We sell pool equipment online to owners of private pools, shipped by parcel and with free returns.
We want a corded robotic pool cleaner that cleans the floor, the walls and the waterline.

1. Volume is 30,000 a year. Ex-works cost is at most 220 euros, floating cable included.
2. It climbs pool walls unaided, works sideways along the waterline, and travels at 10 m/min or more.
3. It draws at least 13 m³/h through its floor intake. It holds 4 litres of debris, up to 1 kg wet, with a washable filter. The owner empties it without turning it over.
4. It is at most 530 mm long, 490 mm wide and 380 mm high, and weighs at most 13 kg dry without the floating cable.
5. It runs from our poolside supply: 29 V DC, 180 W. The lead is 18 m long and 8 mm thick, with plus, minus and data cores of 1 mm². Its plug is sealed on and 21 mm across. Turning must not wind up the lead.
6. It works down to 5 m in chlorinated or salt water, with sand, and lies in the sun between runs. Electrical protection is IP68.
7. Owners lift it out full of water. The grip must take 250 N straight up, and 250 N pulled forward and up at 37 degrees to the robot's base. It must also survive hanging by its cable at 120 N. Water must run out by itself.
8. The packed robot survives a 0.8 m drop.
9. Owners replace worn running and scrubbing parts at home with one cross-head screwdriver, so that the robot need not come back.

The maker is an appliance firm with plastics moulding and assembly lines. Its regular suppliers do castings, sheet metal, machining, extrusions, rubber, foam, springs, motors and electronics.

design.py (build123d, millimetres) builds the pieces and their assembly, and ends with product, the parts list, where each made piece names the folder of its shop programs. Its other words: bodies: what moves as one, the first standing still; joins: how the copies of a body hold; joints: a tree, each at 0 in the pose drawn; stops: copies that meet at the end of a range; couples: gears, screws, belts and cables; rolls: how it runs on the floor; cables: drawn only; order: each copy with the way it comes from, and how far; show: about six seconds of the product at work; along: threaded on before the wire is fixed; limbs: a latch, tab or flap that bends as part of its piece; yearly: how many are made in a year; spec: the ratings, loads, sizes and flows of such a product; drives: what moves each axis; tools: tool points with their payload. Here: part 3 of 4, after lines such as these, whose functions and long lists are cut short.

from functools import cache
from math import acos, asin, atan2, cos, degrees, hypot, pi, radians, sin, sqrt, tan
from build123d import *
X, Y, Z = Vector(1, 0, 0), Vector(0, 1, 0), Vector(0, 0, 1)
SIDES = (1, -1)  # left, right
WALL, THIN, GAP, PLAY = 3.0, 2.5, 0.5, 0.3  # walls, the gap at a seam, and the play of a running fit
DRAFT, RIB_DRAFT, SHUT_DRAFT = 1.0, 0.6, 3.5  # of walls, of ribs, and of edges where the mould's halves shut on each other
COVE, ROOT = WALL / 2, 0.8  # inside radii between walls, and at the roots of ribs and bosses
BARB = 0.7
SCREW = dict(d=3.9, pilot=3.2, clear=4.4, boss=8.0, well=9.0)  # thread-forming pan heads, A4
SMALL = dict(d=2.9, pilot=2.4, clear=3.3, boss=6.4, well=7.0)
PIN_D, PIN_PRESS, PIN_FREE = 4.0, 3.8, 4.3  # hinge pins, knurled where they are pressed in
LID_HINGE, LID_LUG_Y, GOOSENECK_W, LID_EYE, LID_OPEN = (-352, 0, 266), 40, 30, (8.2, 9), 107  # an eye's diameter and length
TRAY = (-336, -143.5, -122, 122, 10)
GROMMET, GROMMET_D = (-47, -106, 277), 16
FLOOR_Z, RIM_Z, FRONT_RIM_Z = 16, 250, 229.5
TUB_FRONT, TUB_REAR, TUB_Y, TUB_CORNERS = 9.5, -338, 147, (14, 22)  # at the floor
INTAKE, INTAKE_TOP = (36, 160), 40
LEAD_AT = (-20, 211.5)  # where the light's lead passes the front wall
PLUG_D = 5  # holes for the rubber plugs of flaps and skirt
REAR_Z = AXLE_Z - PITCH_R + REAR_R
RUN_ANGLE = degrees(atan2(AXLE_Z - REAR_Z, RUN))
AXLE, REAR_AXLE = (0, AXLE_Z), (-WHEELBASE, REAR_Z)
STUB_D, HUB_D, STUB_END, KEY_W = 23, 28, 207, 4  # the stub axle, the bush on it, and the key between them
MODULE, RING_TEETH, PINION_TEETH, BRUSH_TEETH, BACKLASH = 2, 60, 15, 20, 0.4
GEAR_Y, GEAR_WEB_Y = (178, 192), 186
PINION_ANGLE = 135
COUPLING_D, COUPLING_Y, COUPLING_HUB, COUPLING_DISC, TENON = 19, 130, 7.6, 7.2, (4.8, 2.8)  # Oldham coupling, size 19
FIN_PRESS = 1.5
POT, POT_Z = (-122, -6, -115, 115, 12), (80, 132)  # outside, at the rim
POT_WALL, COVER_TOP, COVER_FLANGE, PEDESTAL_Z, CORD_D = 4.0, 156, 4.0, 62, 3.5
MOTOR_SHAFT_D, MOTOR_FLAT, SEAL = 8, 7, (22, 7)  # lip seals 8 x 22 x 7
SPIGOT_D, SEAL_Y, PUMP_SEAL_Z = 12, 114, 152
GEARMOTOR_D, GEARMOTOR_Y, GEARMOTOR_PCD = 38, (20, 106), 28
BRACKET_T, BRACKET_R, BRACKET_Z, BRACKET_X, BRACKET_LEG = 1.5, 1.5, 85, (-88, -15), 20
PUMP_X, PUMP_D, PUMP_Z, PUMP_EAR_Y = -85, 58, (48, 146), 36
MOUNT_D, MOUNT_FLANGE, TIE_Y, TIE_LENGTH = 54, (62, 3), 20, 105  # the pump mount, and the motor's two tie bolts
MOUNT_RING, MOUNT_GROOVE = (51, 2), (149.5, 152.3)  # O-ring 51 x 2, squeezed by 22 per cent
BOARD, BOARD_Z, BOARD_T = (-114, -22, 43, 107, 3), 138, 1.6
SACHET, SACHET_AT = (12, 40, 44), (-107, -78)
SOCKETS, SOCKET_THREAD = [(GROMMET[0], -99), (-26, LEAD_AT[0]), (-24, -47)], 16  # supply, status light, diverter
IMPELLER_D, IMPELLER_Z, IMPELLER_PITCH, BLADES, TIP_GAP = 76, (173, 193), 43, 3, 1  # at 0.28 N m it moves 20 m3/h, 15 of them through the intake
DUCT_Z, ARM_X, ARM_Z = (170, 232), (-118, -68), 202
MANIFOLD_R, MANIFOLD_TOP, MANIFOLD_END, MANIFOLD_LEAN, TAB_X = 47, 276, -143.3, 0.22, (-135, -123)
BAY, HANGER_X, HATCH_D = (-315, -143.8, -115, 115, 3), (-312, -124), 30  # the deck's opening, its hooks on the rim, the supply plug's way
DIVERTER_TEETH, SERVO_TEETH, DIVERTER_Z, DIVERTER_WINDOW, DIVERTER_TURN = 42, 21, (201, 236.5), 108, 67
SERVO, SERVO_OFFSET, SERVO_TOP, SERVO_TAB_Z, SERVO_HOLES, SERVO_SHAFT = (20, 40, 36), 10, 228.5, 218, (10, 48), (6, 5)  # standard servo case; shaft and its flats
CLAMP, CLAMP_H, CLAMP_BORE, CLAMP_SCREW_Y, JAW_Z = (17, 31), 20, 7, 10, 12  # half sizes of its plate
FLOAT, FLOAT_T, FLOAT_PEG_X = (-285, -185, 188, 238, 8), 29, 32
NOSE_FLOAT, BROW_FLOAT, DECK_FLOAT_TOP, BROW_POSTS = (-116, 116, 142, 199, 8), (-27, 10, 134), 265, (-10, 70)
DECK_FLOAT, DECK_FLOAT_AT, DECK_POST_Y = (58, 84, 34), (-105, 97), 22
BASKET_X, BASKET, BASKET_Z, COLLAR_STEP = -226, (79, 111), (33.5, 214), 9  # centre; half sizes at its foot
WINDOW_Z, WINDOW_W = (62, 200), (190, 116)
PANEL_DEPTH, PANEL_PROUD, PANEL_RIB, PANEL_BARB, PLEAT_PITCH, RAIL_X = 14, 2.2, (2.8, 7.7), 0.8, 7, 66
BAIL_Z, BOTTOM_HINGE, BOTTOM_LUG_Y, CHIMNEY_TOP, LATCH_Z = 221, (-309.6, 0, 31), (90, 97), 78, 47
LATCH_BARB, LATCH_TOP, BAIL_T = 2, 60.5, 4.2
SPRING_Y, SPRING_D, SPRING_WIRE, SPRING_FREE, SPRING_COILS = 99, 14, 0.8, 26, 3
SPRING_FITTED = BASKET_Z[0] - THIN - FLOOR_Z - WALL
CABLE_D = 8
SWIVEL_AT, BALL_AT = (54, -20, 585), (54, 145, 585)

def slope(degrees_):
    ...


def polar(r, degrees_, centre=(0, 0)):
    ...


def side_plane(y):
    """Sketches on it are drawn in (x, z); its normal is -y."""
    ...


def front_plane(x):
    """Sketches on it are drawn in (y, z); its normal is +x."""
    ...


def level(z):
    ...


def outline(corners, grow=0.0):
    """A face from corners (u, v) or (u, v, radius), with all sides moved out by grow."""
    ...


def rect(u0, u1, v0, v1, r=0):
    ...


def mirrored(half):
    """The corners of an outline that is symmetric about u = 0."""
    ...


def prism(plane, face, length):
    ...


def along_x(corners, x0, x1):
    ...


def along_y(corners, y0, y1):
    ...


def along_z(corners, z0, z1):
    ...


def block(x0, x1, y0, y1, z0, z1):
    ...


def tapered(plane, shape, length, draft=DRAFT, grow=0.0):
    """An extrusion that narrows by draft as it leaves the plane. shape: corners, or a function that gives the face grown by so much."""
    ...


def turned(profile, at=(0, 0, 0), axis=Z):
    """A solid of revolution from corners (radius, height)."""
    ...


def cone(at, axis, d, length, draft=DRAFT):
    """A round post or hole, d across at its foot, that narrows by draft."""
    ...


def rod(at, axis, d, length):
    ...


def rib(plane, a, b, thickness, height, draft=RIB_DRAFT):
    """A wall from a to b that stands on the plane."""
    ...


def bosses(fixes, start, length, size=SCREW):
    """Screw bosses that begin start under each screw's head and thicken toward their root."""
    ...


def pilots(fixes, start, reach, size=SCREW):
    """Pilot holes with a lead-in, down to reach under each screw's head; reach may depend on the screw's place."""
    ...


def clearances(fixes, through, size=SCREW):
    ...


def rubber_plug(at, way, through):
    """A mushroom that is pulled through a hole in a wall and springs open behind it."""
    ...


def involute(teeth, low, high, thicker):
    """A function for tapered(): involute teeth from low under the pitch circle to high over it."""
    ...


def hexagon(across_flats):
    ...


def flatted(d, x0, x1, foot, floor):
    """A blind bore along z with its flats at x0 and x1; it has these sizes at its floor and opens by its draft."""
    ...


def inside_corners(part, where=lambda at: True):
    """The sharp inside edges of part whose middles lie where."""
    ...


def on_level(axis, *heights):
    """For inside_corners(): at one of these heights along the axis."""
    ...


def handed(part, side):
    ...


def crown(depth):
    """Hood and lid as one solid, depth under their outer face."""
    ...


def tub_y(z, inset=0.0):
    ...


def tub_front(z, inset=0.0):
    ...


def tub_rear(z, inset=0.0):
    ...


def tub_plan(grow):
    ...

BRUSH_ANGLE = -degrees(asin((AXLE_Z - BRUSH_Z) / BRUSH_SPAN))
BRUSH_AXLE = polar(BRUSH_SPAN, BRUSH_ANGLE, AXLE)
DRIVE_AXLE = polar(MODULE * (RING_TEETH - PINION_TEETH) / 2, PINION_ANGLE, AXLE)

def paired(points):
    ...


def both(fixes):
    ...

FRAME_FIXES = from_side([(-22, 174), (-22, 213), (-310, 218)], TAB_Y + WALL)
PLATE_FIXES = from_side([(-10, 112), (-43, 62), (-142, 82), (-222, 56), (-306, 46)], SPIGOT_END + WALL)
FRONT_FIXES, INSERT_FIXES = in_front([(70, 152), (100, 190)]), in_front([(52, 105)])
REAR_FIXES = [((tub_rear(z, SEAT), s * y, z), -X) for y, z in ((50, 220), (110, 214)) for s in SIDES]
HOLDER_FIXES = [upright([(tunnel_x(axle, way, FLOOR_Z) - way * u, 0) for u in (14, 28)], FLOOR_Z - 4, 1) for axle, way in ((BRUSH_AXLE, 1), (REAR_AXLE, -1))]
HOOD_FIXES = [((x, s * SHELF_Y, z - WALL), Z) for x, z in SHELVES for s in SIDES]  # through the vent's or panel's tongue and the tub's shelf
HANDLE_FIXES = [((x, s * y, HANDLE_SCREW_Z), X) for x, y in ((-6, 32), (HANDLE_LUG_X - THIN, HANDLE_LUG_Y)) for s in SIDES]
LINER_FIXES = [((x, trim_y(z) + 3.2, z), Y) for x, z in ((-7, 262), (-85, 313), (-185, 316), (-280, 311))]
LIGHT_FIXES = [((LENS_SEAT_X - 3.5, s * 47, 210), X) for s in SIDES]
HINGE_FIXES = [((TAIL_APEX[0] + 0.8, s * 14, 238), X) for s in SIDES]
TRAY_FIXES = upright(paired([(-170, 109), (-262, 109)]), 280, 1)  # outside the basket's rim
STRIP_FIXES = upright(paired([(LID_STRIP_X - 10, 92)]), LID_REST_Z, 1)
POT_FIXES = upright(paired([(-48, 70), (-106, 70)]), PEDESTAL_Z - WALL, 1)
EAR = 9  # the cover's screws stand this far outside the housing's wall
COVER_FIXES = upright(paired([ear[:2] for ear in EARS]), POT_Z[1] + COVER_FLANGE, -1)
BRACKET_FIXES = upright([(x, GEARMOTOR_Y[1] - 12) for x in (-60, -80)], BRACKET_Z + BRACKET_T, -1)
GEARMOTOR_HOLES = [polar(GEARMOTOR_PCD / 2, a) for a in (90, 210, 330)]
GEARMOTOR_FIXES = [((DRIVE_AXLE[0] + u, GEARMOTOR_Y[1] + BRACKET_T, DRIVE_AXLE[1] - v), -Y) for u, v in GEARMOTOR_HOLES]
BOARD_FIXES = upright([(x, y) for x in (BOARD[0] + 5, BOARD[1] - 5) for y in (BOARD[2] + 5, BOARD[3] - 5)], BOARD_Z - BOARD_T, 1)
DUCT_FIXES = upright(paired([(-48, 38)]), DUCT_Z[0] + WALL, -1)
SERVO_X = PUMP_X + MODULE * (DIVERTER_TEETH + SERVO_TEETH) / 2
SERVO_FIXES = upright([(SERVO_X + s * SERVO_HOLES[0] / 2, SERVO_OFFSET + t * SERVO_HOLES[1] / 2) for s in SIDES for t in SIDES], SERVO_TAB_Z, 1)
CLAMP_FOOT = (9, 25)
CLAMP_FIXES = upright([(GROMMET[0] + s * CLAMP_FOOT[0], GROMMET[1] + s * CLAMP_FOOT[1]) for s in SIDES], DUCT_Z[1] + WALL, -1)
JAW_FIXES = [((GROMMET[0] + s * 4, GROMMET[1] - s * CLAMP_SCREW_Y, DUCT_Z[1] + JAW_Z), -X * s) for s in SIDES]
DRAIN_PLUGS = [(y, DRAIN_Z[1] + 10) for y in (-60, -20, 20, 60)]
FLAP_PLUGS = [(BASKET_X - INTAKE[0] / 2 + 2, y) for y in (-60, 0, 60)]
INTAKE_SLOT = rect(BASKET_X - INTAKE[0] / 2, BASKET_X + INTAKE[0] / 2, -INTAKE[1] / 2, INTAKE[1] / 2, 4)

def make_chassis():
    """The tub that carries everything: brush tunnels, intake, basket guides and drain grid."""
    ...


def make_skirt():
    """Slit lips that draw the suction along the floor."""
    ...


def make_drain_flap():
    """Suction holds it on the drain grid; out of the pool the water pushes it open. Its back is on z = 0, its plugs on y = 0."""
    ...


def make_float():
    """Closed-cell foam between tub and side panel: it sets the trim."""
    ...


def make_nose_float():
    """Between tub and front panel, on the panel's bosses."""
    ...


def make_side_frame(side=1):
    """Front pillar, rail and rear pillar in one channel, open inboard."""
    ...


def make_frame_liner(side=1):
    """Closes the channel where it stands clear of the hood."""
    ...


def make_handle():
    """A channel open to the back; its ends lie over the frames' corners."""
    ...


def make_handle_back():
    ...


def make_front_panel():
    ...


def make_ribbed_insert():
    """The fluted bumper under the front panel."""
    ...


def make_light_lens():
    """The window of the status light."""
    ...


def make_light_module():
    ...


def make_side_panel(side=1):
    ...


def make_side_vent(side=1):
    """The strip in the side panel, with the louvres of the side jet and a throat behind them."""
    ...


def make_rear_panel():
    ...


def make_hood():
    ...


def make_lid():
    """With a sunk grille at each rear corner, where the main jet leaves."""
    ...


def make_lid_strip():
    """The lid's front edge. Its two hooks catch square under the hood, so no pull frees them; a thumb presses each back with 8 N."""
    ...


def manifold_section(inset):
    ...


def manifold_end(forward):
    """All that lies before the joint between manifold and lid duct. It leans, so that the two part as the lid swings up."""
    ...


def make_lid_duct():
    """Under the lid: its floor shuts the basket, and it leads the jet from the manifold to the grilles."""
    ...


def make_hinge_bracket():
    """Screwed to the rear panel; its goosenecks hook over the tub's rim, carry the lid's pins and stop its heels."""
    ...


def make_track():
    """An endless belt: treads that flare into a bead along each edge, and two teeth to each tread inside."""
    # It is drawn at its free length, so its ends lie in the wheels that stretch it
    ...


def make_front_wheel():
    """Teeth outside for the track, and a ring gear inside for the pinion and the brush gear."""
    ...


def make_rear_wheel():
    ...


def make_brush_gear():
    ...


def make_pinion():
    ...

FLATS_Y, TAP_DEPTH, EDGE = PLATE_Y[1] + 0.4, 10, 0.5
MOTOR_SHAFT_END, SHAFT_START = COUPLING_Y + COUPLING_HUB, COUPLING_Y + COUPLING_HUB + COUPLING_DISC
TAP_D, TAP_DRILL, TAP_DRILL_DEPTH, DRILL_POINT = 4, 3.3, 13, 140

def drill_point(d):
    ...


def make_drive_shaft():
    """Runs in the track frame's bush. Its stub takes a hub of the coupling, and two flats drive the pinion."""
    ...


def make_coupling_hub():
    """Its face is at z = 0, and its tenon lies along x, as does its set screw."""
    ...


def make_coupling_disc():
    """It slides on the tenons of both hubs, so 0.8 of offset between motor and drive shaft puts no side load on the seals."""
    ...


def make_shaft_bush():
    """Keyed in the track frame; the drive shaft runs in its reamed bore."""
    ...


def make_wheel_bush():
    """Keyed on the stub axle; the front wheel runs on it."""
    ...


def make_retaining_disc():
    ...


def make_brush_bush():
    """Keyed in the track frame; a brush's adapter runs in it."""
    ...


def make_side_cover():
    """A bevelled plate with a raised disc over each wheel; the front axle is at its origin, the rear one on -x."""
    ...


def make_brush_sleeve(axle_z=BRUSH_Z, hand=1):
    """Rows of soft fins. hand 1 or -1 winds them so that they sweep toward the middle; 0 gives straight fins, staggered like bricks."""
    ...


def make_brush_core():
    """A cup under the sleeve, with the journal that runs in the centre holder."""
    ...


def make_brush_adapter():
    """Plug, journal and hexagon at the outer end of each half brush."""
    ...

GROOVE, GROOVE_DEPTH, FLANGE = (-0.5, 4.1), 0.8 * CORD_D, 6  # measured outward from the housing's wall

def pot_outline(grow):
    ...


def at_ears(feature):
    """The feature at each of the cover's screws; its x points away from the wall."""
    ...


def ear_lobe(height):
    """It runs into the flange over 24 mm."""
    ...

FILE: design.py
def make_gasket():
    """A round cord in the housing's groove, squeezed by a fifth."""
    middle = sum(GROOVE) / 2
    path = level(POT_Z[1] - GROOVE_DEPTH / 2) * pot_outline(middle).outer_wire()
    with BuildPart() as gasket:
        with BuildSketch(Plane(path @ 0, x_dir=Z, z_dir=path % 0)):
            Circle(CORD_D / 2)
        sweep(path=path)
    return gasket.part


def make_motor_cover():
    rim, inside = POT_Z[1], COVER_TOP - POT_WALL

    def form(inset):
        dome = tapered(level(rim - inset), pot_outline, COVER_TOP - rim, DRAFT, inset * (slope(DRAFT) - 1))
        return dome.fillet(6 - inset, dome.faces().sort_by(Axis.Z)[-1].edges())

    with BuildPart() as cover:
        add([form(0), tapered(level(rim), pot_outline, COVER_FLANGE, DRAFT, FLANGE), *at_ears(ear_lobe(COVER_FLANGE - 0.05))])
        # Two gussets beside each screw carry the gasket's push to the wall
        gusset = [(-EAR - 3, rim + 1), (1, rim + 1), (1, rim + COVER_FLANGE), (-EAR - 3, rim + 18)]
        add([part for s in SIDES for part in at_ears(along_y(gusset, *sorted((s * 4.5, s * 6.9))))])
        add(form(POT_WALL), mode=Mode.SUBTRACT)
        # The pump mount's collar, pins that keep the motor from turning, and pegs that centre the cover in the housing
        # The mount centres the motor, so the pins are flatted toward it and away from it
        face = PUMP_Z[1] + 0.1
        add(cone((PUMP_X, 0, inside + 1), -Z, MOUNT_D + 7.6, inside + 1 - face))
        pin = cone((0, 0, 1), -Z, 4.2, 3.8, 3) & tapered(level(1), rect(-3, 3, -1.3, 1.3), -3.8)
        add([Pos(PUMP_X, s * PUMP_EAR_Y, face) * part for s in SIDES for part in (cone((0, 0, 0), Z, 6, 7, -DRAFT), pin)])
        peg = along_y([(-EAR - 3, inside + 1), (-EAR - 3, rim), (-EAR - 4.2, rim), (-EAR - 4.3, rim - 2), (-EAR - 5.2, rim - 3.5), (-EAR - 6.6, rim - 3.5), (-EAR - 7, inside + 1)], -2, 2)
        peg &= tapered(level(inside + 1), rect(-30, 0, -1.4, 1.4), -30, RIB_DRAFT)
        add([part for k, part in enumerate(at_ears(peg)) if k // 2 % 2 == 0])
        add(bosses(BOARD_FIXES, BOARD_T, inside - BOARD_Z + 1, SMALL) + bosses(DUCT_FIXES, WALL, DUCT_Z[0] - COVER_TOP + 1))
        add([rib(level(inside + 1), (POT[0] + 2, y), (POT[1] - 2, y), 2.2, -8) for y in (-62, 76)])
        r = MOUNT_D / 2 + 0.05
        bore = turned([(0, face - 1), (r, face - 1), (r, COVER_TOP - 1.5), (r + 0.6, COVER_TOP), (0, COVER_TOP)], (PUMP_X, 0, 0))
        add([bore, *clearances(COVER_FIXES, COVER_FLANGE)] + [rod((x, y, inside - 1), Z, SOCKET_THREAD + 0.3, POT_WALL + 2) for x, y in SOCKETS], mode=Mode.SUBTRACT)
        add(pilots(BOARD_FIXES, BOARD_T, 16, SMALL) + pilots(DUCT_FIXES, WALL, 16.5), mode=Mode.SUBTRACT)
    return cover.part


MOUNT_TOP, TIE_TAP, TIE_DRILL = PUMP_SEAL_Z + 2 * SEAL[1] + 1, 8.5, 10.5
MOUNT_PLUG, MOUNT_BOSS, MOUNT_BORE = MOUNT_D - 0.1, SEAL[0] + 8, SPIGOT_D + 0.05


def make_pump_mount():
    """Plugs the cover, holds the shaft's seals, and is bolted to the motor's face with thermal paste."""
    # Its top lies in the pump's stream and takes the motor's 28 W at about 6 K; the can runs some 35 K over the pool
    face, r, (flange_d, thick), (low, high) = PUMP_Z[1], MOUNT_PLUG / 2, MOUNT_FLANGE, MOUNT_GROOVE
    groove, boss, seat = MOUNT_RING[0] / 2, MOUNT_BOSS / 2, SEAL[0] / 2
    outside = [(r - EDGE, face), (r, face + EDGE), (r, low), (groove, low), (groove, high), (r, high), (r, COVER_TOP, 0.4), (flange_d / 2, COVER_TOP), (flange_d / 2, COVER_TOP + thick)]
    top = [(boss, COVER_TOP + thick, 0.4), (boss, MOUNT_TOP - EDGE), (boss - EDGE, MOUNT_TOP), (seat + EDGE, MOUNT_TOP), (seat, MOUNT_TOP - 1), (seat, PUMP_SEAL_Z, 0.4)]
    tapped = [(0, 0), (TAP_D / 2, 0), (TAP_D / 2, TIE_TAP), (TAP_DRILL / 2, TIE_TAP), (TAP_DRILL / 2, TIE_DRILL), (0, TIE_DRILL + drill_point(TAP_DRILL))]
    with BuildPart() as mount:
        with BuildSketch(Plane.XZ):
            add(outline([*outside, *top, (MOUNT_BORE / 2, PUMP_SEAL_Z), (MOUNT_BORE / 2, face)]))
        revolve(axis=Axis.Z)
        add([turned(tapped, (0, s * TIE_Y, face)) for s in SIDES], mode=Mode.SUBTRACT)
    return mount.part


def make_o_ring():
    bore, cord = MOUNT_RING
    with BuildPart() as ring:
        Torus((bore + cord) / 2, cord / 2)
    return ring.part


BRACKET_TOP, BRACKET_TAIL = DRIVE_AXLE[1] + 14, 14


def bracket_web():
    """The upright part's corners above the bend, in (x, z)."""
    x0, x1 = BRACKET_X
    return [(x1, BRACKET_TOP, 4), (DRIVE_AXLE[0] - 20, BRACKET_TOP, 4), (x0, BRACKET_Z + BRACKET_TAIL, 4)]


def make_motor_bracket(side=1):
    """Takes the gearmotor's torque."""
    (x0, x1), face, outer = BRACKET_X, GEARMOTOR_Y[1], BRACKET_R + BRACKET_T
    back, top = face + BRACKET_T, BRACKET_Z + BRACKET_T
    section = [(face - BRACKET_LEG, BRACKET_Z), (back, BRACKET_Z, outer), (back, 140), (face, 140), (face, top, BRACKET_R), (face - BRACKET_LEG, top)]
    with BuildPart() as bracket:
        add(along_x(section, x0, x1))
        add(along_y([(x0, 80), (x1, 80), *bracket_web()], 60, 120), mode=Mode.INTERSECT)
        add([rod((DRIVE_AXLE[0], face - 1, DRIVE_AXLE[1]), Y, SPIGOT_D + 0.2, 4), *clearances(BRACKET_FIXES, BRACKET_T), *clearances(GEARMOTOR_FIXES, BRACKET_T, dict(clear=3.4))], mode=Mode.SUBTRACT)
    return handed(bracket.part, side)


def make_gearmotor():
    start, face = GEARMOTOR_Y
    r = GEARMOTOR_D / 2
    with BuildPart() as case:
        add(turned([(0, start), (r - 4, start), (r - 4, start + 6), (r - 1, start + 6), (r - 1, face - 30), (r, face - 30), (r, face), (SPIGOT_D / 2, face), (SPIGOT_D / 2, SEAL_Y - 0.6), (SPIGOT_D / 2 - 0.4, SEAL_Y - 0.2), (0, SEAL_Y - 0.2)]))
        add([rod((0, 0, face - 12), Z, MOTOR_SHAFT_D + 0.05, 30)] + [rod((u, v, face), -Z, 3, 7) for u, v in GEARMOTOR_HOLES], mode=Mode.SUBTRACT)
    return case.part


def motor_shaft(start, flat, end):
    r = MOTOR_SHAFT_D / 2 - 0.01
    return turned([(0, start), (r, start), (r, end - 0.5), (r - 0.5, end), (0, end)]) - block(MOTOR_FLAT - MOTOR_SHAFT_D / 2, 9, -9, 9, flat, end + 1)


def make_gearmotor_shaft():
    with BuildPart() as shaft:
        add(motor_shaft(GEARMOTOR_Y[1] - 11.9, COUPLING_Y, MOTOR_SHAFT_END))
    return shaft.part


def make_pump_motor():
    (foot, face), r = PUMP_Z, PUMP_D / 2
    with BuildPart() as case:
        add(turned([(0, foot), (r - 3, foot), (r, foot + 3), (r, face), (SPIGOT_D / 2, face), (SPIGOT_D / 2, PUMP_SEAL_Z - 0.8), (SPIGOT_D / 2 - 0.6, PUMP_SEAL_Z - 0.2), (0, PUMP_SEAL_Z - 0.2)]))
        add(along_z(rect(-7, 7, -PUMP_EAR_Y - 5, PUMP_EAR_Y + 5, 5), face - WALL, face))
        add([rod((0, 0, foot + 4), Z, MOTOR_SHAFT_D + 0.05, 130), rod((0, 0, foot + 16), Z, 31, 68)] + [rod((0, s * PUMP_EAR_Y, face - 4), Z, SCREW["clear"], 5) for s in SIDES], mode=Mode.SUBTRACT)
        add([rod((0, s * TIE_Y, foot), Z, 4.5, face - foot) for s in SIDES], mode=Mode.SUBTRACT)
    return case.part


PUMP_SHAFT_END = IMPELLER_Z[1] - WALL


def make_pump_rotor():
    with BuildPart() as rotor:
        add([motor_shaft(PUMP_Z[0] + 4.1, IMPELLER_Z[0] - 0.2, PUMP_SHAFT_END), rod((0, 0, PUMP_Z[0] + 16.3), Z, 30, 67.4)])
        add(rod((0, 0, PUMP_SHAFT_END), -Z, 4, 9), mode=Mode.SUBTRACT)
    return rotor.part


def make_lip_seal():
    r, bore, width = SEAL[0] / 2 + 0.15, MOTOR_SHAFT_D / 2 - 0.25, SEAL[1]  # free sizes: its ribbed jacket and its lip are squeezed
    with BuildPart() as seal:
        add(turned([(bore + 0.8, 0), (r - 0.5, 0), (r, 0.6), (r, width), (r - 2, width), (r - 2, 2), (bore + 2.2, 2), (bore + 2.2, width - 1), (bore + 0.8, width - 1), (bore, width - 2), (bore, 4)]))
    return seal.part


def make_control_board():
    """The bare board, with its parts' side up; it hangs under the cover, upside down."""
    half_x, half_y = (BOARD[1] - BOARD[0]) / 2, (BOARD[3] - BOARD[2]) / 2
    with BuildPart() as board:
        with BuildSketch():
            RectangleRounded(2 * half_x, 2 * half_y, BOARD[4])
            with GridLocations(2 * half_x - 10, 2 * half_y - 10, 2, 2):
                Circle(1.6, mode=Mode.SUBTRACT)
        extrude(amount=BOARD_T)
    return board.part


def make_desiccant():
    with BuildPart() as sachet:
        Box(*SACHET, align=(Align.CENTER, Align.CENTER, Align.MIN))
        fillet(sachet.edges(), 4)
    return sachet.part


def make_socket():
    """Keyed panel socket; z = 0 is the cover's top."""
    r = SOCKET_THREAD / 2
    with BuildPart() as socket:
        add(turned([(0, -11), (r, -11), (r, 0), (r + 3, 0), (r + 3, 3), (r, 3), (r, 13), (5.5, 13), (5.5, 4), (0, 4)]))
        add(block(4.3, 6, -1, 1, 3, 13))
    return socket.part


def make_lock_nut():
    with BuildPart() as nut:
        add(along_z(hexagon(SOCKET_THREAD + 4), -5, 0))
        add(rod((0, 0, -6), Z, SOCKET_THREAD, 7), mode=Mode.SUBTRACT)
    return nut.part


PLUG_TOP = 36


def make_plug():
    """With its locking ring; z = 0 as on the socket."""
    r = SOCKET_THREAD / 2
    with BuildPart() as plug:
        add(turned([(0, 4.2), (4.1, 4.2), (4.1, 13), (r, 13), (r, 4), (r + 2.5, 4), (r + 2.5, 17), (r, 19), (r - 1, 28), (5.5, PLUG_TOP), (0, PLUG_TOP)]))
    return plug.part


def make_grommet():
    """Slit, so that it goes round the cable; z = 0 is its seat in the hood."""
    r, bore = GROMMET_D / 2, CABLE_D / 2
    with BuildPart() as grommet:
        add(turned([(bore, -WALL - 3), (r - 0.5, -WALL - 3), (r + 1.2, -WALL - 0.8), (r + 1.2, -WALL), (r, -WALL), (r, 0), (13, 0), (13, 9.5, 2), (8, 11.5), (bore + 2.5, 11.5, 2), (bore, 7)]))
    return grommet.part

def make_cable_clamp():
    """One of two like halves. Their teeth bite 0.5 into the cable's jacket, and their plates shut the deck's hatch; the cable is on the z axis."""
    (depth, half), (foot_x, foot_y), r = CLAMP, CLAMP_FOOT, SCREW["clear"] / 2
    head, tip = [((4, -CLAMP_SCREW_Y, JAW_Z), -X)], [((-4, CLAMP_SCREW_Y, JAW_Z), X)]
    teeth = [(0, -1), *[(d / 2, z + dz) for z in range(0, CLAMP_H, 4) for d, dz in ((CABLE_D, 0), (CLAMP_BORE, 2))], (CABLE_D / 2 + 0.6, CLAMP_H + 0.1), (0, CLAMP_H + 0.1)]
    with BuildPart() as clamp:
        add([tapered(front_plane(0), rect(-half, half, -0.03, WALL + 0.08), depth, 0.55), tapered(front_plane(0), rect(-15.5, 15.5, 1, CLAMP_H), 4)])
        add([cone((0, 0, 1), Z, CABLE_D + 6, CLAMP_H - 1.2, 0) & block(0, 9, -9, 9, 0, CLAMP_H), cone((0, CLAMP_SCREW_Y, JAW_Z), X, SCREW["boss"] + 0.4, 10)])
        add([along_y([(3, 2), (depth - 2, 2), (3, 7.5)], y - 1, y + 1) for y in (-14.4, 14.4)])
        slot = along_z(rect(foot_x - r, depth + 5, foot_y - r, foot_y + r, r - 0.2), -1, WALL + 1)
        add([turned(teeth), slot, *clearances(head, 4), *pilots(tip, 4, 15)], mode=Mode.SUBTRACT)
    return clamp.part


def make_swivel_body():
    with BuildPart() as body:
        add(turned([(CABLE_D / 2, 0), (6, 0), (8, 12), (13, 16), (13, 78, 2), (7.05, 78), (7.05, 70), (9.05, 70), (9.05, 58), (0, 58), (0, 40), (CABLE_D / 2, 40)]))
    return body.part


def make_swivel_rotor():
    with BuildPart() as rotor:
        add(turned([(0, 58.05), (9, 58.05), (9, 69.95), (7, 69.95), (7, 78.2), (11, 78.2), (11, 88, 2), (7, 92), (5.5, 108), (CABLE_D / 2, 108), (CABLE_D / 2, 80), (0, 80)]))
    return rotor.part


def make_ball_float():
    """Its foam grips the cable."""
    with BuildPart() as ball:
        Sphere(19)
        Cylinder(CABLE_D / 2, 40, mode=Mode.SUBTRACT)
    return ball.part


# ---------------------------------------------------------------- Pump and ducts
BLADE_RISE, BLADE_WIDTH, BLADE_SPAN = 16, 21, (26, 118)  # its section's angle, and the angles of its two edges


def sector(a, b, r):
    return Face(Wire([Edge.make_line((0, 0), polar(r, a)), Edge.make_three_point_arc(*(polar(r, t) for t in (a, (a + b) / 2, b))), Edge.make_line(polar(r, b), (0, 0))]))


def screw_face(a, b, r):
    """A sector that winds upward with the impeller's pitch."""
    foot = IMPELLER_Z[0] + 0.5
    section = level(foot) * (sector(a, b, r) - Circle(5))
    return Solid.extrude_linear_with_rotation(section.face(), (0, 0, foot), (0, 0, BLADE_RISE), 360 * BLADE_RISE / IMPELLER_PITCH)


def under_blade():
    """It spreads downward behind the blade and round its tip."""
    (first, last), r = BLADE_SPAN, IMPELLER_D / 2
    rows = zip(IMPELLER_Z, (sector(first, last + 10, r + 3.5), sector(first, last, r + 2)))
    return screw_face(BLADE_WIDTH / 2, 130, r + 5) & Solid.make_loft([level(z) * plan.outer_wire() for z, plan in rows], ruled=True)


def make_impeller(hand=-1):
    """Its blades are left-handed: it pumps upward turning anticlockwise from above, and the drag tightens its screw."""
    (foot, top), r, hub_r = IMPELLER_Z, IMPELLER_D / 2, 7.2
    blade = screw_face(0, BLADE_WIDTH, r + 2) & along_z(sector(*BLADE_SPAN, r), foot, top)
    root = under_blade() & cone((0, 0, foot), Z, 2 * hub_r + 0.1, top - foot, -RIB_DRAFT)  # under a blade the hub's draft runs the other way
    with BuildPart() as impeller:
        add(cone((0, 0, foot), Z, 2 * hub_r, top - foot, RIB_DRAFT))
        chamfer(impeller.edges().sort_by(Axis.Z)[-1], 0.8)
        add([Rot(0, 0, 360 * k / BLADES) * feature for feature in (root, blade) for k in range(BLADES)])
        add([flatted(MOTOR_SHAFT_D + 0.02, -9, MOTOR_FLAT - MOTOR_SHAFT_D / 2 + 0.01, foot - 1, PUMP_SHAFT_END), rod((0, 0, PUMP_SHAFT_END - 1), Z, 4.5, 5)], mode=Mode.SUBTRACT)
    return handed(impeller.part, hand)


ARM_END = tub_y(ARM_Z) + 0.3


def arm_section(grow, top_r=0):
    return outline([(ARM_X[0] + 0.3, ARM_Z, 5), (ARM_X[1] - 0.3, ARM_Z, 5), (ARM_X[1] + 0.6, DUCT_Z[1], top_r), (ARM_X[0] - 0.6, DUCT_Z[1], top_r)], grow)


def arm_bore(side):
    return handed(tapered(side_plane(ARM_END + 1), lambda grow: arm_section(grow, 4.5), ARM_END - 19, 0.55, -2.1), side)


def lid_seat(grow):
    """Round the floor of the lid's duct."""
    return outline(rect(*TRAY), grow - 0.3)


def hanger_span():
    return tapered(level(DUCT_Z[1] - 1), rect(*HANGER_X, 100, 200), 25, SHUT_DRAFT)


def hanger_section(inset):
    """Front view of all that lies outboard of a face of the left hanger, under the rim."""
    return [(tub_y(z, WALL + GAP + inset), z, r) for z, r in ((RIM_Z, GAP), (DUCT_Z[1] - 1, 0))] + [(190, DUCT_Z[1] - 1), (190, RIM_Z)]


FLOAT_POSTS = paired([BROW_POSTS, *[(DECK_FLOAT_AT[0], DECK_FLOAT_AT[1] + s * DECK_POST_Y) for s in SIDES]])


def make_pump_duct():
    """The ring round the impeller, an arm to each side vent, and the deck that shuts the tub, so that the pump draws through intake and filter."""
    (foot, top), bore = DUCT_Z, IMPELLER_D / 2 + TIP_GAP
    centre, under, flare = (PUMP_X, 0, 0), top - THIN, tub_y(top - THIN) - TUB_Y
    back = lambda z: tub_y(z, WALL + GAP + THIN)
    hook = [(back(RIM_Z + THIN), RIM_Z + THIN), (back(top), top, THIN / 2), (back(top) - 2, top), (back(top) - 2, top - 1), (tub_y(RIM_Z), top - 1), (tub_y(RIM_Z), RIM_Z + THIN)]
    hanger = (along_x(hook, -400, 0) & hanger_span()) - along_x(hanger_section(0), -400, 0)
    with BuildPart() as duct:
        # The deck lies on the tub's front rim and hangs from its side rims; the lid's duct shuts on the ledge round the bay
        add([along_z(tub_plan(flare - WALL - GAP), under, top), along_z(tub_plan(flare), under, top) & block(-6, 60, -200, 200, 0, 300), *[handed(hanger, s) for s in SIDES]])
        add([along_z(lid_seat(2.4), under - PLAY - THIN, top - 1), rib(level(under - 1), (BAY[0] - 2, BAY[2]), (BAY[0] - 2, BAY[3]), 2.4, -14)])
        fillet(inside_corners(duct.part, lambda at: at.Z < top - 1.5), ROOT)
        add(along_y(arm_section(0), -ARM_END, ARM_END))
        fillet([e for e in inside_corners(duct.part, on_level(Z, under)) if e.length > 100], THIN / 2)
        ring = cone((PUMP_X, 0, top - 1), -Z, 2 * bore + 6.6, top - foot - 1, RIB_DRAFT)
        guard = ring + [rib(level(top - 1), polar(bore + 1.2, a, centre), polar(bore + 7, a, centre), 3.4, COVER_TOP + 2 - top) for a in range(0, 360, 18)]  # their ends guard the inlet
        add(guard.fillet(ROOT, inside_corners(guard, lambda at: at.Z > foot + 1)))
        add(rib(level(under + 1), *[(tub_front(under, WALL + GAP + 1.1), LEAD_AT[0] + s * 7) for s in SIDES], 2.2, LEAD_AT[1] + 2.5 - under - 1, DRAFT))
        notches = [block(x - 4, x + 4, -BASKET[1] - 12, BASKET[1] + 12, under - 20, top + 1) for x in (BASKET_X + s * RAIL_X for s in SIDES)]
        seat = along_z(lid_seat(0), under - PLAY, top + 1)
        add([seat.fillet(ROOT, seat.faces().sort_by(Axis.Z)[0].edges()), along_z(rect(*BAY), under - 20, top + 1), *notches, rod((*SOCKETS[0], under - 1), Z, HATCH_D, THIN + 2)], mode=Mode.SUBTRACT)
        add([turned([(3.9, -1), (6, -1), (5.8, 14), (4.1, 14), (3.9, 0)], (x, y, top)) for x, y in FLOAT_POSTS])
        # Bosses for the servo and the cable clamp, and a rib that takes the cable's pull
        add(bosses(SERVO_FIXES, THIN, under - SERVO_TAB_Z - THIN + 1, SMALL) + [cone((x, y, top - 1), -Z, SCREW["boss"] + 0.4, 10) for (x, y, _), _ in CLAMP_FIXES])
        add(rib(level(under + 1), (GROMMET[0] + CLAMP[0] + 1, -142), (GROMMET[0] + CLAMP[0] + 1, -28), 2.2, -11))
        fillet([e for e in inside_corners(duct.part, on_level(Z, under)) if e.length > 100], ROOT)
        add([*pilots(SERVO_FIXES, THIN, 11.5, SMALL), *pilots(CLAMP_FIXES, WALL, 15), rod((SERVO_X, 0, under - 1), Z, SERVO_SHAFT[0] + 0.6, THIN + 2)], mode=Mode.SUBTRACT)
        add([cone((x, y, top - 1), -Z, 14.8, top - foot - 1, RIB_DRAFT) for (x, y, _), _ in DUCT_FIXES])
        locator = turned([(MANIFOLD_R + PLAY, top - 1), (MANIFOLD_R + 3, top - 1), (MANIFOLD_R + 2.8, top + 3), (MANIFOLD_R + 0.8, top + 3)], centre)
        add([handed(locator & block(PUMP_X + 8, PUMP_X + 28, 0, 60, top - 2, top + 5), s) for s in SIDES])
        add(turned([(0, foot - 1), (bore + 1.6, foot - 1), (bore, foot + 2), (bore + 0.65, top + 1), (0, top + 1)], centre), mode=Mode.SUBTRACT)
        add([arm_bore(s) for s in SIDES] + [cone(at, Z, 8.6, 62, -RIB_DRAFT) for at, _ in DUCT_FIXES] + clearances(DUCT_FIXES, WALL), mode=Mode.SUBTRACT)
        add([handed(block(TAB_X[0] - PLAY, TAB_X[1] + PLAY, MANIFOLD_R - 3.6, MANIFOLD_R + 0.2, top - 4, top + 1), s) for s in SIDES], mode=Mode.SUBTRACT)
    return duct.part


def make_deck_float():
    """One lies on each side of the manifold."""
    length, width, height = DECK_FLOAT
    with BuildPart() as foam:
        add(tapered(Plane.XY, rect(-length / 2, length / 2, -width / 2, width / 2, 6), height, 2))
        fillet(foam.faces().sort_by(Axis.Z)[-1].edges(), 4)
        add([cone((0, s * DECK_POST_Y, -1), Z, 11.2, height + 2, -RIB_DRAFT) for s in SIDES], mode=Mode.SUBTRACT)
    return foam.part


def brow_arch():
    return tapered(level(DUCT_Z[1] - 1), rect(-50, 30, -28, 28), 12, 5)


def make_brow_float():
    """Lies before the manifold, and bridges the diverter's pinion."""
    (back, front, half), foot = BROW_FLOAT, DUCT_Z[1]
    with BuildPart() as foam:
        add(tapered(level(foot), [(front, half, 26), (back, half, 6), (back, -half, 6), (front, -half, 26)], DECK_FLOAT_TOP - foot, 2))
        add(crown(WALL + 2), mode=Mode.INTERSECT)
        add([brow_arch(), *[cone((x, y, foot - 1), Z, 11.2, 40, -RIB_DRAFT) for x, y in paired([BROW_POSTS])]], mode=Mode.SUBTRACT)
    return foam.part


GEAR_FOOT = DUCT_Z[1] + 0.1


def diverter_window():
    foot, top = DIVERTER_Z[0] - 1, DUCT_Z[1] - THIN
    half = lambda z: DIVERTER_WINDOW / 2 + degrees(((foot + top) / 2 - z) * slope(SHUT_DRAFT) / diverter_r(z))
    return Solid.make_loft([level(z) * sector(-half(z), half(z), 50).outer_wire() for z in (foot, top)], ruled=True)


def diverter_r(z):
    """It follows the draft of the pump's ring."""
    return IMPELLER_D / 2 + TIP_GAP + (z - DUCT_Z[0]) * slope(RIB_DRAFT) - PLAY


def diverter_bore():
    return cone((0, 0, DIVERTER_Z[0] - 1), Z, 2 * (diverter_r(DIVERTER_Z[0] - 1) - 2.2), DIVERTER_Z[1] - DIVERTER_Z[0] + 2, -RIB_DRAFT)


def make_diverter():
    """A sleeve that turns in the pump's ring. As drawn it shuts both arms, and all the water leaves by the lid and presses the robot on."""
    # Turned either way, its window opens one arm, whose jet of about 2 N moves the robot along the waterline
    (foot, top), r = DIVERTER_Z, diverter_r
    with BuildPart() as sleeve:
        add([turned([(0, foot), (r(foot) - 0.6, foot), (r(foot + 1), foot + 1), (r(GEAR_FOOT), GEAR_FOOT), (0, GEAR_FOOT)]), tapered(level(GEAR_FOOT), involute(DIVERTER_TEETH, 1.2 * MODULE, MODULE, -BACKLASH / 2), top - GEAR_FOOT, RIB_DRAFT)])
        add([diverter_bore(), diverter_window()], mode=Mode.SUBTRACT)
    return sleeve.part


def make_servo_pinion():
    (d, flats), top = SERVO_SHAFT, DIVERTER_Z[1]
    with BuildPart() as gear:
        add([tapered(level(GEAR_FOOT + 0.2), involute(SERVO_TEETH, 1.2 * MODULE, MODULE, -BACKLASH / 2), top - GEAR_FOOT - 0.2, RIB_DRAFT), cone((0, 0, top - 1), Z, d + 5, 3)])
        add(turned([(d / 2 + 2.7, top - 1.7), (16, top - 1.7), (16.1, top + 1), (d / 2 + 2.6, top + 1)]), mode=Mode.SUBTRACT)
        add([flatted(d + 0.02, -flats / 2 - 0.01, flats / 2 + 0.01, GEAR_FOOT - 1, top), rod((0, 0, top - 1), Z, 3.4, 5)], mode=Mode.SUBTRACT)
    return gear.part


def make_servo():
    """Its shaft is on the z axis."""
    width, length, height = SERVO
    y = lambda s, reach: SERVO_OFFSET + s * reach / 2
    with BuildPart() as case:
        add([along_z(rect(-width / 2, width / 2, y(-1, length), y(1, length), 2), SERVO_TOP - height, SERVO_TOP), along_z(rect(-9, 9, y(-1, length + 15), y(1, length + 15), 2), SERVO_TAB_Z, SERVO_TAB_Z + THIN)])
        add([rod((0, 0, SERVO_TOP - 8), Z, SERVO_SHAFT[0] + 0.05, 9), *[Pos(-SERVO_X, 0, 0) * hole for hole in clearances(SERVO_FIXES, THIN, SMALL)]], mode=Mode.SUBTRACT)
    return case.part


def make_servo_shaft():
    (d, flats), top = SERVO_SHAFT, DIVERTER_Z[1]
    with BuildPart() as shaft:
        add(rod((0, 0, SERVO_TOP - 7.9), Z, d, top - SERVO_TOP + 7.9))
        add([block(*sorted((s * flats / 2, s * 5)), -5, 5, GEAR_FOOT, top + 1) for s in SIDES] + [rod((0, 0, top), -Z, 3, 6)], mode=Mode.SUBTRACT)
    return shaft.part


def manifold_form(inset):
    half = [(0, DUCT_Z[1] - inset), *manifold_section(inset)[1:3], (0, MANIFOLD_TOP - inset)]
    dome = Solid.revolve(front_plane(PUMP_X) * outline(half), -180, Axis((PUMP_X, 0, 0), Z))
    return dome + along_x(manifold_section(inset), MANIFOLD_END - 5, PUMP_X)


def behind_manifold():
    return block(MANIFOLD_END - 9, PUMP_X, -59, 59, DUCT_Z[1], MANIFOLD_TOP + 1) - manifold_end(0)


def pinion_notch():
    return cone((SERVO_X, 0, DUCT_Z[1] - 1), Z, MODULE * (SERVO_TEETH + 2) + 2, DIVERTER_Z[1] - DUCT_Z[1] + 1.4, SHUT_DRAFT)


def make_manifold():
    """An elbow from the pump to the lid's duct; squeezing its two tabs frees it."""
    foot, r = DUCT_Z[1], MANIFOLD_R
    catch = foot - THIN - 0.1
    tab = [(r - 2, foot + 1), (r - 0.1, foot + 1), (r, catch), (r + 0.2 + BARB, catch - 0.1), (r + 0.2 + BARB, catch - 1), (r - 0.6, catch - 5), (r - 1.8, catch - 5)]
    with BuildPart() as manifold:
        add(manifold_form(0))
        add([manifold_form(2.2), pinion_notch()], mode=Mode.SUBTRACT)
        # Vanes in its mouth keep fingers from the impeller; with two ribs they hold the diverter down
        over = level(DIVERTER_Z[1] + PLAY)
        ribs = [((MANIFOLD_END + 4, y), (MANIFOLD_END + 20, y)) for y in (13 * (k - 2.5) for k in range(6))] + [[polar(reach, s * 60, (PUMP_X, 0)) for reach in (39, r + 1)] for s in SIDES]
        add([rib(over, a, b, 1.4, MANIFOLD_TOP - foot, -RIB_DRAFT) & manifold_form(1.1) for a, b in ribs])
        add(behind_manifold(), mode=Mode.SUBTRACT)
        add([handed(along_x(tab, -200, 0) & tapered(level(foot + 2), rect(*TAB_X, 0, 60), -12), s) for s in SIDES])
    return manifold.part


# ---------------------------------------------------------------- Filter basket
def basket_shape(grow):
    return outline(rect(BASKET_X - BASKET[0], BASKET_X + BASKET[0], -BASKET[1], BASKET[1], 6), grow)


def basket_in(z):
    """How far its draft has drawn the basket's wall in at z."""
    return (z - BASKET_Z[0]) * slope(DRAFT)


COLLAR_IN = basket_in(BASKET_Z[1]) + COLLAR_STEP
COLLAR = rect(BASKET_X - BASKET[0] + COLLAR_IN, BASKET_X + BASKET[0] - COLLAR_IN, COLLAR_IN - BASKET[1], BASKET[1] - COLLAR_IN, 4)
BAIL_X = BASKET[0] - COLLAR_IN + 3.3


def basket_windows():
    """Front, rear, left and right."""
    ends = [along_x(rect(-WINDOW_W[0] / 2, WINDOW_W[0] / 2, *WINDOW_Z, 3), *sorted((BASKET_X + s * (BASKET[0] - 9), BASKET_X + s * (BASKET[0] + 3)))) for s in SIDES]
    return ends + [along_y(rect(BASKET_X - WINDOW_W[1] / 2, BASKET_X + WINDOW_W[1] / 2, *WINDOW_Z, 3), *sorted((s * (BASKET[1] - 9), s * (BASKET[1] + 3)))) for s in SIDES]


def bail_holes(d):
    return [rod((BASKET_X + s * (BAIL_X - 8), 0, BAIL_Z), X * s, d, 14) for s in SIDES]


def bottom_holes(d):
    return [rod(Vector(BOTTOM_HINGE) + Y * (s * (BOTTOM_LUG_Y[0] - 1)), Y * s, d, 17) for s in SIDES]


def make_basket():
    """Four windows for the panels, a collar with the handle's pivots, and the bottom's hinge and catch."""
    (foot, shoulder), top, front = BASKET_Z, DUCT_Z[1] - THIN, BASKET_X + BASKET[0] - basket_in(LATCH_Z)
    x, _, z = BOTTOM_HINGE
    lug = [(x + 6, z + 12), (x + 1, z + 4.8), (x - 2, z + 4.2), (x - 3.9, foot), (x - 3.8, z - 1.7), (x - 1.7, z - 4), (x + 1.7, z - 4), (x + 4, z - 1.7), (x + 4.2, foot), (x + 6, foot)]
    with BuildPart() as basket:
        add([tapered(level(foot), basket_shape, shoulder - foot), tapered(level(shoulder - 1), COLLAR, top - shoulder + 1)])
        add([along_y(lug, *sorted((s * BOTTOM_LUG_Y[1], s * (BOTTOM_LUG_Y[1] - 4.4)))) for s in SIDES])
        add([tapered(level(shoulder - 1), rect(BASKET_X - BAIL_X + PLAY, BASKET_X + BAIL_X - PLAY, -4.5, 4.5), BAIL_Z - shoulder + 5.5)])
        rail = along_x(mirrored([(BASKET[1] + 11, foot), (BASKET[1] + 10, 80), (BASKET[1] - 3, 104)]), -400, 0)
        add([rail & rib(level(foot), (BASKET_X + s * RAIL_X, -130), (BASKET_X + s * RAIL_X, 130), 3.2, 75) for s in SIDES])
        # The bottom hangs on the catch's square top; its ramp lies underneath
        tip = front + PLAY + LATCH_BARB
        add(along_y([(front - 1, LATCH_Z - 1), (tip, LATCH_Z + 3.6), (tip, LATCH_Z + 4.9), (front - 1, LATCH_Z + 4.9)], -7, 7))
        add([tapered(level(foot - 1), basket_shape, shoulder - foot + 1 - THIN, DRAFT, -THIN), tapered(level(shoulder - 4), COLLAR, 22, DRAFT, -2.3)], mode=Mode.SUBTRACT)
        add(basket_windows() + bail_holes(PIN_PRESS) + bottom_holes(PIN_PRESS), mode=Mode.SUBTRACT)
    return basket.part


def make_basket_handle():
    """Lies folded round the collar."""
    inner, reach, half = BAIL_X, BASKET[1] - COLLAR_IN + 4, BAIL_Z - BASKET_Z[1]
    bow = [(-inner - BAIL_T, -9), (-inner, -9), (-inner, reach, 6), (inner, reach, 6), (inner, -9), (inner + BAIL_T, -9), (inner + BAIL_T, reach + BAIL_T, 6 + BAIL_T), (-inner - BAIL_T, reach + BAIL_T, 6 + BAIL_T)]
    with BuildPart() as handle:
        add([tapered(Plane((BASKET_X, 0, BAIL_Z)), bow, s * half) for s in SIDES])
        add(along_x([(-half + 0.4, BAIL_Z - half + 0.4, half - 0.5), (20, BAIL_Z - half + 0.4), (30, BAIL_Z - half - 1), (130, BAIL_Z - half - 1), (130, BAIL_Z + half + 1), (30, BAIL_Z + half + 1), (20, BAIL_Z + half - 0.4), (-half + 0.4, BAIL_Z + half - 0.4, half - 0.5)], -400, 0), mode=Mode.INTERSECT)
        add(bail_holes(PIN_FREE), mode=Mode.SUBTRACT)
    return handle.part


LATCH_X = BASKET_X + BASKET[0] + 0.1
CHIMNEY = [(x + (WALL + PLAY) * (1 if x > BASKET_X else -1), y + (WALL + PLAY) * (1 if y > 0 else -1), r + WALL + PLAY) for x, y, r in INTAKE_SLOT]


def latch_window():
    return block(LATCH_X - 1, LATCH_X + 4, -8, 8, LATCH_Z - 0.2, LATCH_Z + 5)


def make_basket_bottom():
    """Drops open for rinsing, and can fold right back, so nothing levers its hinge. Its chimney stands over the intake and keeps the debris in."""
    top, foot = BASKET_Z[0], BASKET_Z[0] - THIN
    x, _, z = BOTTOM_HINGE
    ear = [(x + 8, z - 3.8), (x + 22, foot + 0.2), (x + 22, top - 0.3), (x + 3.4, top - 0.3), (x + 1.7, z + 3.9), (x - 1.7, z + 3.9), (x - 3.9, z + 1.2), (x - 3.8, z - 1.7), (x - 1.7, z - 3.8)]
    with BuildPart() as bottom:
        add(along_z(rect(BASKET_X - BASKET[0] + 1, LATCH_X + 2, -BASKET[1] - 3, BASKET[1] + 3, 6), foot, top))
        add([along_y(ear, *sorted((s * (BOTTOM_LUG_Y[1] + PLAY), s * (BOTTOM_LUG_Y[1] + PLAY + 4.4)))) for s in SIDES])
        add([tapered(level(top - 1), CHIMNEY, CHIMNEY_TOP - top + 1, DRAFT, THIN), tapered(level(top - 1), rect(LATCH_X, LATCH_X + 2, -13, 13), LATCH_TOP - top + 1, RIB_DRAFT)])
        add(along_y([(LATCH_X, LATCH_TOP - 3), (LATCH_X + 1.1, LATCH_TOP + 0.5), (LATCH_X, LATCH_TOP + 0.5)], -20, 20), mode=Mode.SUBTRACT)  # lead-in, and a hold for the thumb
        add([tapered(level(top - 1), basket_shape, 4, 3, -THIN - 0.4) - tapered(level(top - 2), basket_shape, 6, -DRAFT, -THIN - 2.4) - block(x, x + 20, -200, 200, 0, 99)])
        add([rib(level(top - 1), (BASKET_X - 60, s * (SPRING_Y - 4)), (BASKET_X + 68, s * (SPRING_Y - 4)), 2.2, 15) for s in SIDES])
        add([tapered(level(foot - 1), CHIMNEY, CHIMNEY_TOP - foot + 1 - THIN), latch_window(), *bottom_holes(PIN_FREE)], mode=Mode.SUBTRACT)
        add([along_z(rect(FLAP_PLUGS[0][0] + 6, BASKET_X + INTAKE[0] / 2, -INTAKE[1] / 2, INTAKE[1] / 2, 4), foot, 99)] + [rod((px, py, CHIMNEY_TOP - 4), Z, PLUG_D, 5) for px, py in FLAP_PLUGS], mode=Mode.SUBTRACT)
    return bottom.part


def make_inlet_flap():
    """The non-return flap: the stream lifts it off the chimney."""
    with BuildPart() as flap:
        with BuildSketch(level(CHIMNEY_TOP)):
            add(outline(rect(FLAP_PLUGS[0][0] - 6, BASKET_X + INTAKE[0] / 2 + 5, -INTAKE[1] / 2 - 5, INTAKE[1] / 2 + 5, 4)))
        extrude(amount=1.5)
        add([rubber_plug((x, y, CHIMNEY_TOP), -Z, THIN) for x, y in FLAP_PLUGS])
    return flap.part


PANEL_H, BARB_CATCH, RIB_FOOT = WINDOW_Z[1] - WINDOW_Z[0], 0.1, PANEL_PROUD - PANEL_RIB[1]
BARB_PLACES = [s * PANEL_H / 4 for s in SIDES]  # on each upright side, midway between rib and corner, where the frame can bend


def panel_columns(width):
    return round(width / 45)


def make_panel_frame(width=WINDOW_W[0]):
    """Snaps into a window from inside the basket, so the stream presses its flange onto the wall; z = 0 is the basket's outer face."""
    ring = rect(PLAY - width / 2, width / 2 - PLAY, PLAY - PANEL_H / 2, PANEL_H / 2 - PLAY, 3.5)
    edge, columns, (thick, depth) = PANEL_H / 2, panel_columns(width), PANEL_RIB
    root, tip = width / 2 - 1.5, width / 2 + PANEL_BARB
    barb = [(root, BARB_CATCH), (tip, BARB_CATCH), (tip, BARB_CATCH + 0.5), (tip - 1, PANEL_PROUD - 0.1), (root, PANEL_PROUD - 0.1)]
    bars = [((1.5 - width / 2, 0), (width / 2 - 1.5, 0))] + [((x, 1.5 - edge), (x, edge - 1.5)) for x in (width * (k / columns - 0.5) for k in range(1, columns))]
    with BuildPart() as frame:
        add([prism(level(-THIN), outline(ring, 4.5), -2.2), tapered(level(-THIN), ring, THIN + PANEL_PROUD), tapered(level(-THIN), ring, THIN - PANEL_DEPTH)])
        add([tapered(level(RIB_FOOT), ring, length, -DRAFT, -2.6) for length in (depth + 1, -PANEL_DEPTH)], mode=Mode.SUBTRACT)
        add([rib(level(RIB_FOOT), a, b, thick, depth) for a, b in bars])  # they back the pleats against a clogged filter's 7 kPa
        add([along_y([(s * x, z) for x, z in barb], y - 7, y + 7) for y in BARB_PLACES for s in SIDES])
    return frame.part


def make_pleats(width=WINDOW_W[0]):
    half, top, low, thick = width / 2 - PLAY - 2.6, RIB_FOOT, 0.3 - PANEL_DEPTH, 1.0
    folds = 2 * round(width / PLEAT_PITCH / 2)
    ridge = [(half * (k / folds * 2 - 1), low if k % 2 == 0 else top - thick) for k in range(folds + 1)]
    with BuildPart() as medium:
        add(along_y(ridge + [(x, z + thick) for x, z in reversed(ridge)], PLAY + 2.6 - PANEL_H / 2, PANEL_H / 2 - PLAY - 2.6))
        add(prism(level(-20), outline(rect(-half, half, PLAY + 2.6 - PANEL_H / 2, PANEL_H / 2 - PLAY - 2.6, 1.2)), 30), mode=Mode.INTERSECT)
    return medium.part


def make_basket_spring():
    """Sprung onto a post of the floor. It holds the basket against the lid with 7 N, and raises it when the lid is opened."""
    with BuildPart() as spring:
        with BuildSketch():
            Circle(SPRING_D / 2)
            Circle(SPRING_D / 2 - SPRING_WIRE, mode=Mode.SUBTRACT)
        extrude(amount=SPRING_FITTED)
    return spring.part


# ---------------------------------------------------------------- Standard parts
def make_pan_screw(d, length, head_d, head_h, tip):
    """Under its head is the origin; tip is the length of its point."""
    point = 0.1 * d if tip > 1 else d / 2 - tip
    with BuildPart() as screw:
        add(turned([(0, -length), (point, -length), (d / 2, tip - length), (d / 2, 0), (head_d / 2, 0), (head_d / 2, head_h, 0.55 * head_h), (0, head_h)]))
        add([Rot(0, 0, a) * along_y([(-0.55 * d, head_h + 0.1), (-0.2 * d, 0.35 * head_h), (0.2 * d, 0.35 * head_h), (0.55 * d, head_h + 0.1)], -0.12 * d, 0.12 * d) for a in (0, 90)], mode=Mode.SUBTRACT)
    return screw.part


def make_set_screw():
    with BuildPart() as screw:
        add(turned([(0, -5), (1.55, -5), (2, -4.5), (2, 0), (0, 0)]))
        add(along_z(hexagon(2), -1.6, 1), mode=Mode.SUBTRACT)
    return screw.part


def make_pin(length):
    r = PIN_D / 2
    with BuildPart() as pin:
        add(turned([(0, 0), (r - 0.4, 0), (r, 0.4), (r, length - 0.4), (r - 0.4, length), (0, length)]))
    return pin.part


# ---------------------------------------------------------------- Places
def on_axle(point, side, angle=0.0):
    """For round pieces: their z points outboard, and their x stands at angle from forward toward up."""
    return Pos(point[0], 0, point[1]) * Rot(-90 * side, 0, 0) * Rot(0, 0, -side * angle)


def seated(fix):
    return Plane(fix[0], z_dir=-fix[1]).location


def pointing(at, way):
    return Plane(at, z_dir=way).location


WHEEL_TURN = RUN_ANGLE  # a gap of both its gears lies on the line of the axles
REAR_TURN = RUN_ANGLE + 180


def meshed(angle, teeth):
    """The turn, nearest to upright, at which a gear at that angle meshes with the ring."""
    turn, step = angle + (WHEEL_TURN - angle) * RING_TEETH / teeth, 360 / teeth
    return turn + step * round((90 - turn) / step)


PINION_TURN, BRUSH_TURN = meshed(PINION_ANGLE, PINION_TEETH), meshed(BRUSH_ANGLE, BRUSH_TEETH)
BRUSH_PLACES = [on_axle(axle, s, turn) for axle, turn in ((BRUSH_AXLE, BRUSH_TURN), (REAR_AXLE, REAR_TURN)) for s in SIDES]
BOARD_PLACE = Pos((BOARD[0] + BOARD[1]) / 2, (BOARD[2] + BOARD[3]) / 2, BOARD_Z) * Rot(180, 0, 0)
PANEL_WAYS = [X, -X, Y, -Y]
HUB_PLACES = [Pos(0, 0, MOTOR_SHAFT_END) * Rot(0, 0, 90), Pos(0, 0, SHAFT_START) * Rot(180, 0, 0)]  # on the motor's shaft, on the drive shaft


def panel_place(way):
    z = sum(WINDOW_Z) / 2
    out = BASKET[abs(way.Y) > 0.5] - basket_in(z)
    return Plane(Vector(BASKET_X, 0, z) + way * out, x_dir=Z.cross(way), z_dir=way + Z * slope(DRAFT)).location


def axle_end(point, y):
    return both([((point[0], y, point[1]), -Y)])


SCREWS = {
    "frames": both(FRAME_FIXES), "plates": both(PLATE_FIXES), "front": FRONT_FIXES, "clamp": CLAMP_FIXES, "jaws": JAW_FIXES,
    "rear": REAR_FIXES, "holders": HOLDER_FIXES[0] + HOLDER_FIXES[1], "hinge": HINGE_FIXES, "tray": TRAY_FIXES,
    "strip": STRIP_FIXES, "pot": POT_FIXES, "cover": COVER_FIXES, "brackets": both(BRACKET_FIXES), "duct": DUCT_FIXES,
    "discs": axle_end(AXLE, STUB_END + THIN), "gears": axle_end(BRUSH_AXLE, GEAR_WEB_Y + THIN), "wheels": axle_end(REAR_AXLE, GEAR_WEB_Y + THIN),
}
SMALL_SCREWS = {"liners": both(LINER_FIXES), "light": LIGHT_FIXES, "board": BOARD_FIXES, "servo": SERVO_FIXES}
LONG_SCREWS = {"insert": INSERT_FIXES, "handle": HANDLE_FIXES}
HOOD_SCREWS = {"hood": HOOD_FIXES}


def screws(key, side=0):
    """The names of a set's copies, or of those on one side."""
    piece, sets = next(kind for kind in (("Screw", SCREWS), ("Small screw", SMALL_SCREWS), ("Long screw", LONG_SCREWS), ("Hood screw", HOOD_SCREWS)) if key in kind[1])
    keys = [(k, at) for k, fixes in sets.items() for at, _ in fixes]
    return [f"{piece}-{n}" for n, (k, at) in enumerate(keys, 1) if k == key and at[1] * side >= 0]


if __name__ == "__main__":
    here = Pos(0, 0, FIN_PRESS)
    screw, long_screw, hood_screw = (make_pan_screw(SCREW["d"], length, 7.4, 3.2, 3.1) for length in (13, 19, 32))
    small_screw = make_pan_screw(SMALL["d"], 9.5, 5.5, 2.4, 2.3)
    motor_screw, shaft_screw, set_screw = make_pan_screw(3, 6, 5.6, 2.4, 0.4), make_pan_screw(4, 10, 8, 3.1, 0.5), make_set_screw()
    track, cover, foam, spring, seal = make_track(), make_side_cover(), make_float(), make_basket_spring(), make_lip_seal()
    front_wheel, rear_wheel, wheel_bush, disc = make_front_wheel(), make_rear_wheel(), make_wheel_bush(), make_retaining_disc()
    pinion, brush_gear, drive_shaft = make_pinion(), make_brush_gear(), make_drive_shaft()
    core, adapter, brush_bush, rear_sleeve = make_brush_core(), make_brush_adapter(), make_brush_bush(), make_brush_sleeve(REAR_Z, 0)
    gearmotor, gearmotor_shaft, socket, plug, nut = make_gearmotor(), make_gearmotor_shaft(), make_socket(), make_plug(), make_lock_nut()
    frames, pleats = [make_panel_frame(w) for w in WINDOW_W], [make_pleats(w) for w in WINDOW_W]
    lid_pin, basket_pin, tie_bolt = make_pin(20), make_pin(10), make_pan_screw(4, TIE_LENGTH, 8, 3.1, 0.5)
    hub, coupling_disc, shaft_bush, deck_float, clamp = make_coupling_hub(), make_coupling_disc(), make_shaft_bush(), make_deck_float(), make_cable_clamp()
    pump, servo, swivel = here * Pos(PUMP_X, 0, 0), here * Pos(SERVO_X, 0, 0), here * pointing(SWIVEL_AT, Y)
    drive_lines = [here * on_axle(DRIVE_AXLE, s, PINION_TURN) for s in SIDES]

    assembly = Compound(children=[
        here * make_chassis(),  # Chassis-1
        here * make_skirt(),  # Intake skirt-1
        here * Plane((tub_rear(DRAIN_PLUGS[0][1]), 0, DRAIN_PLUGS[0][1]), x_dir=-Y, z_dir=(-1, 0, -slope(DRAFT))).location * make_drain_flap(),  # Drain flap-1
        *[here * Pos(BASKET_X, s * SPRING_Y, FLOOR_Z + WALL) * spring for s in SIDES],  # Basket spring
        *[here * Pos(0, s * tub_y(FLOAT[3]), 0) * on_axle((sum(FLOAT[:2]) / 2, sum(FLOAT[2:4]) / 2), s) * foam for s in SIDES],  # Float
        here * make_nose_float(),  # Nose float-1
        here * make_brow_float(),  # Brow float-1
        *[here * Pos(x, y, DUCT_Z[1]) * deck_float for x, y in paired([DECK_FLOAT_AT])],  # Deck float
        here * make_side_frame(1),  # Left frame-1
        here * make_side_frame(-1),  # Right frame-1
        here * make_frame_liner(1),  # Left liner-1
        here * make_frame_liner(-1),  # Right liner-1
        here * make_handle(),  # Handle-1
        here * make_handle_back(),  # Handle back-1
        here * make_front_panel(),  # Front panel-1
        here * make_ribbed_insert(),  # Ribbed insert-1
        here * make_light_lens(),  # Light lens-1
        here * make_light_module(),  # Light module-1
        here * make_side_panel(1),  # Left panel-1
        here * make_side_panel(-1),  # Right panel-1
        here * make_side_vent(1),  # Left vent-1
        here * make_side_vent(-1),  # Right vent-1
        here * make_rear_panel(),  # Rear panel-1
        here * make_hood(),  # Hood-1
        here * make_lid(),  # Lid-1
        here * make_lid_strip(),  # Lid strip-1
        here * make_lid_duct(),  # Lid duct-1
        here * make_hinge_bracket(),  # Hinge bracket-1
        *[here * pointing(Vector(LID_HINGE) + Y * (s * (LID_LUG_Y - 11)), Y * s) * lid_pin for s in SIDES],  # Lid pin
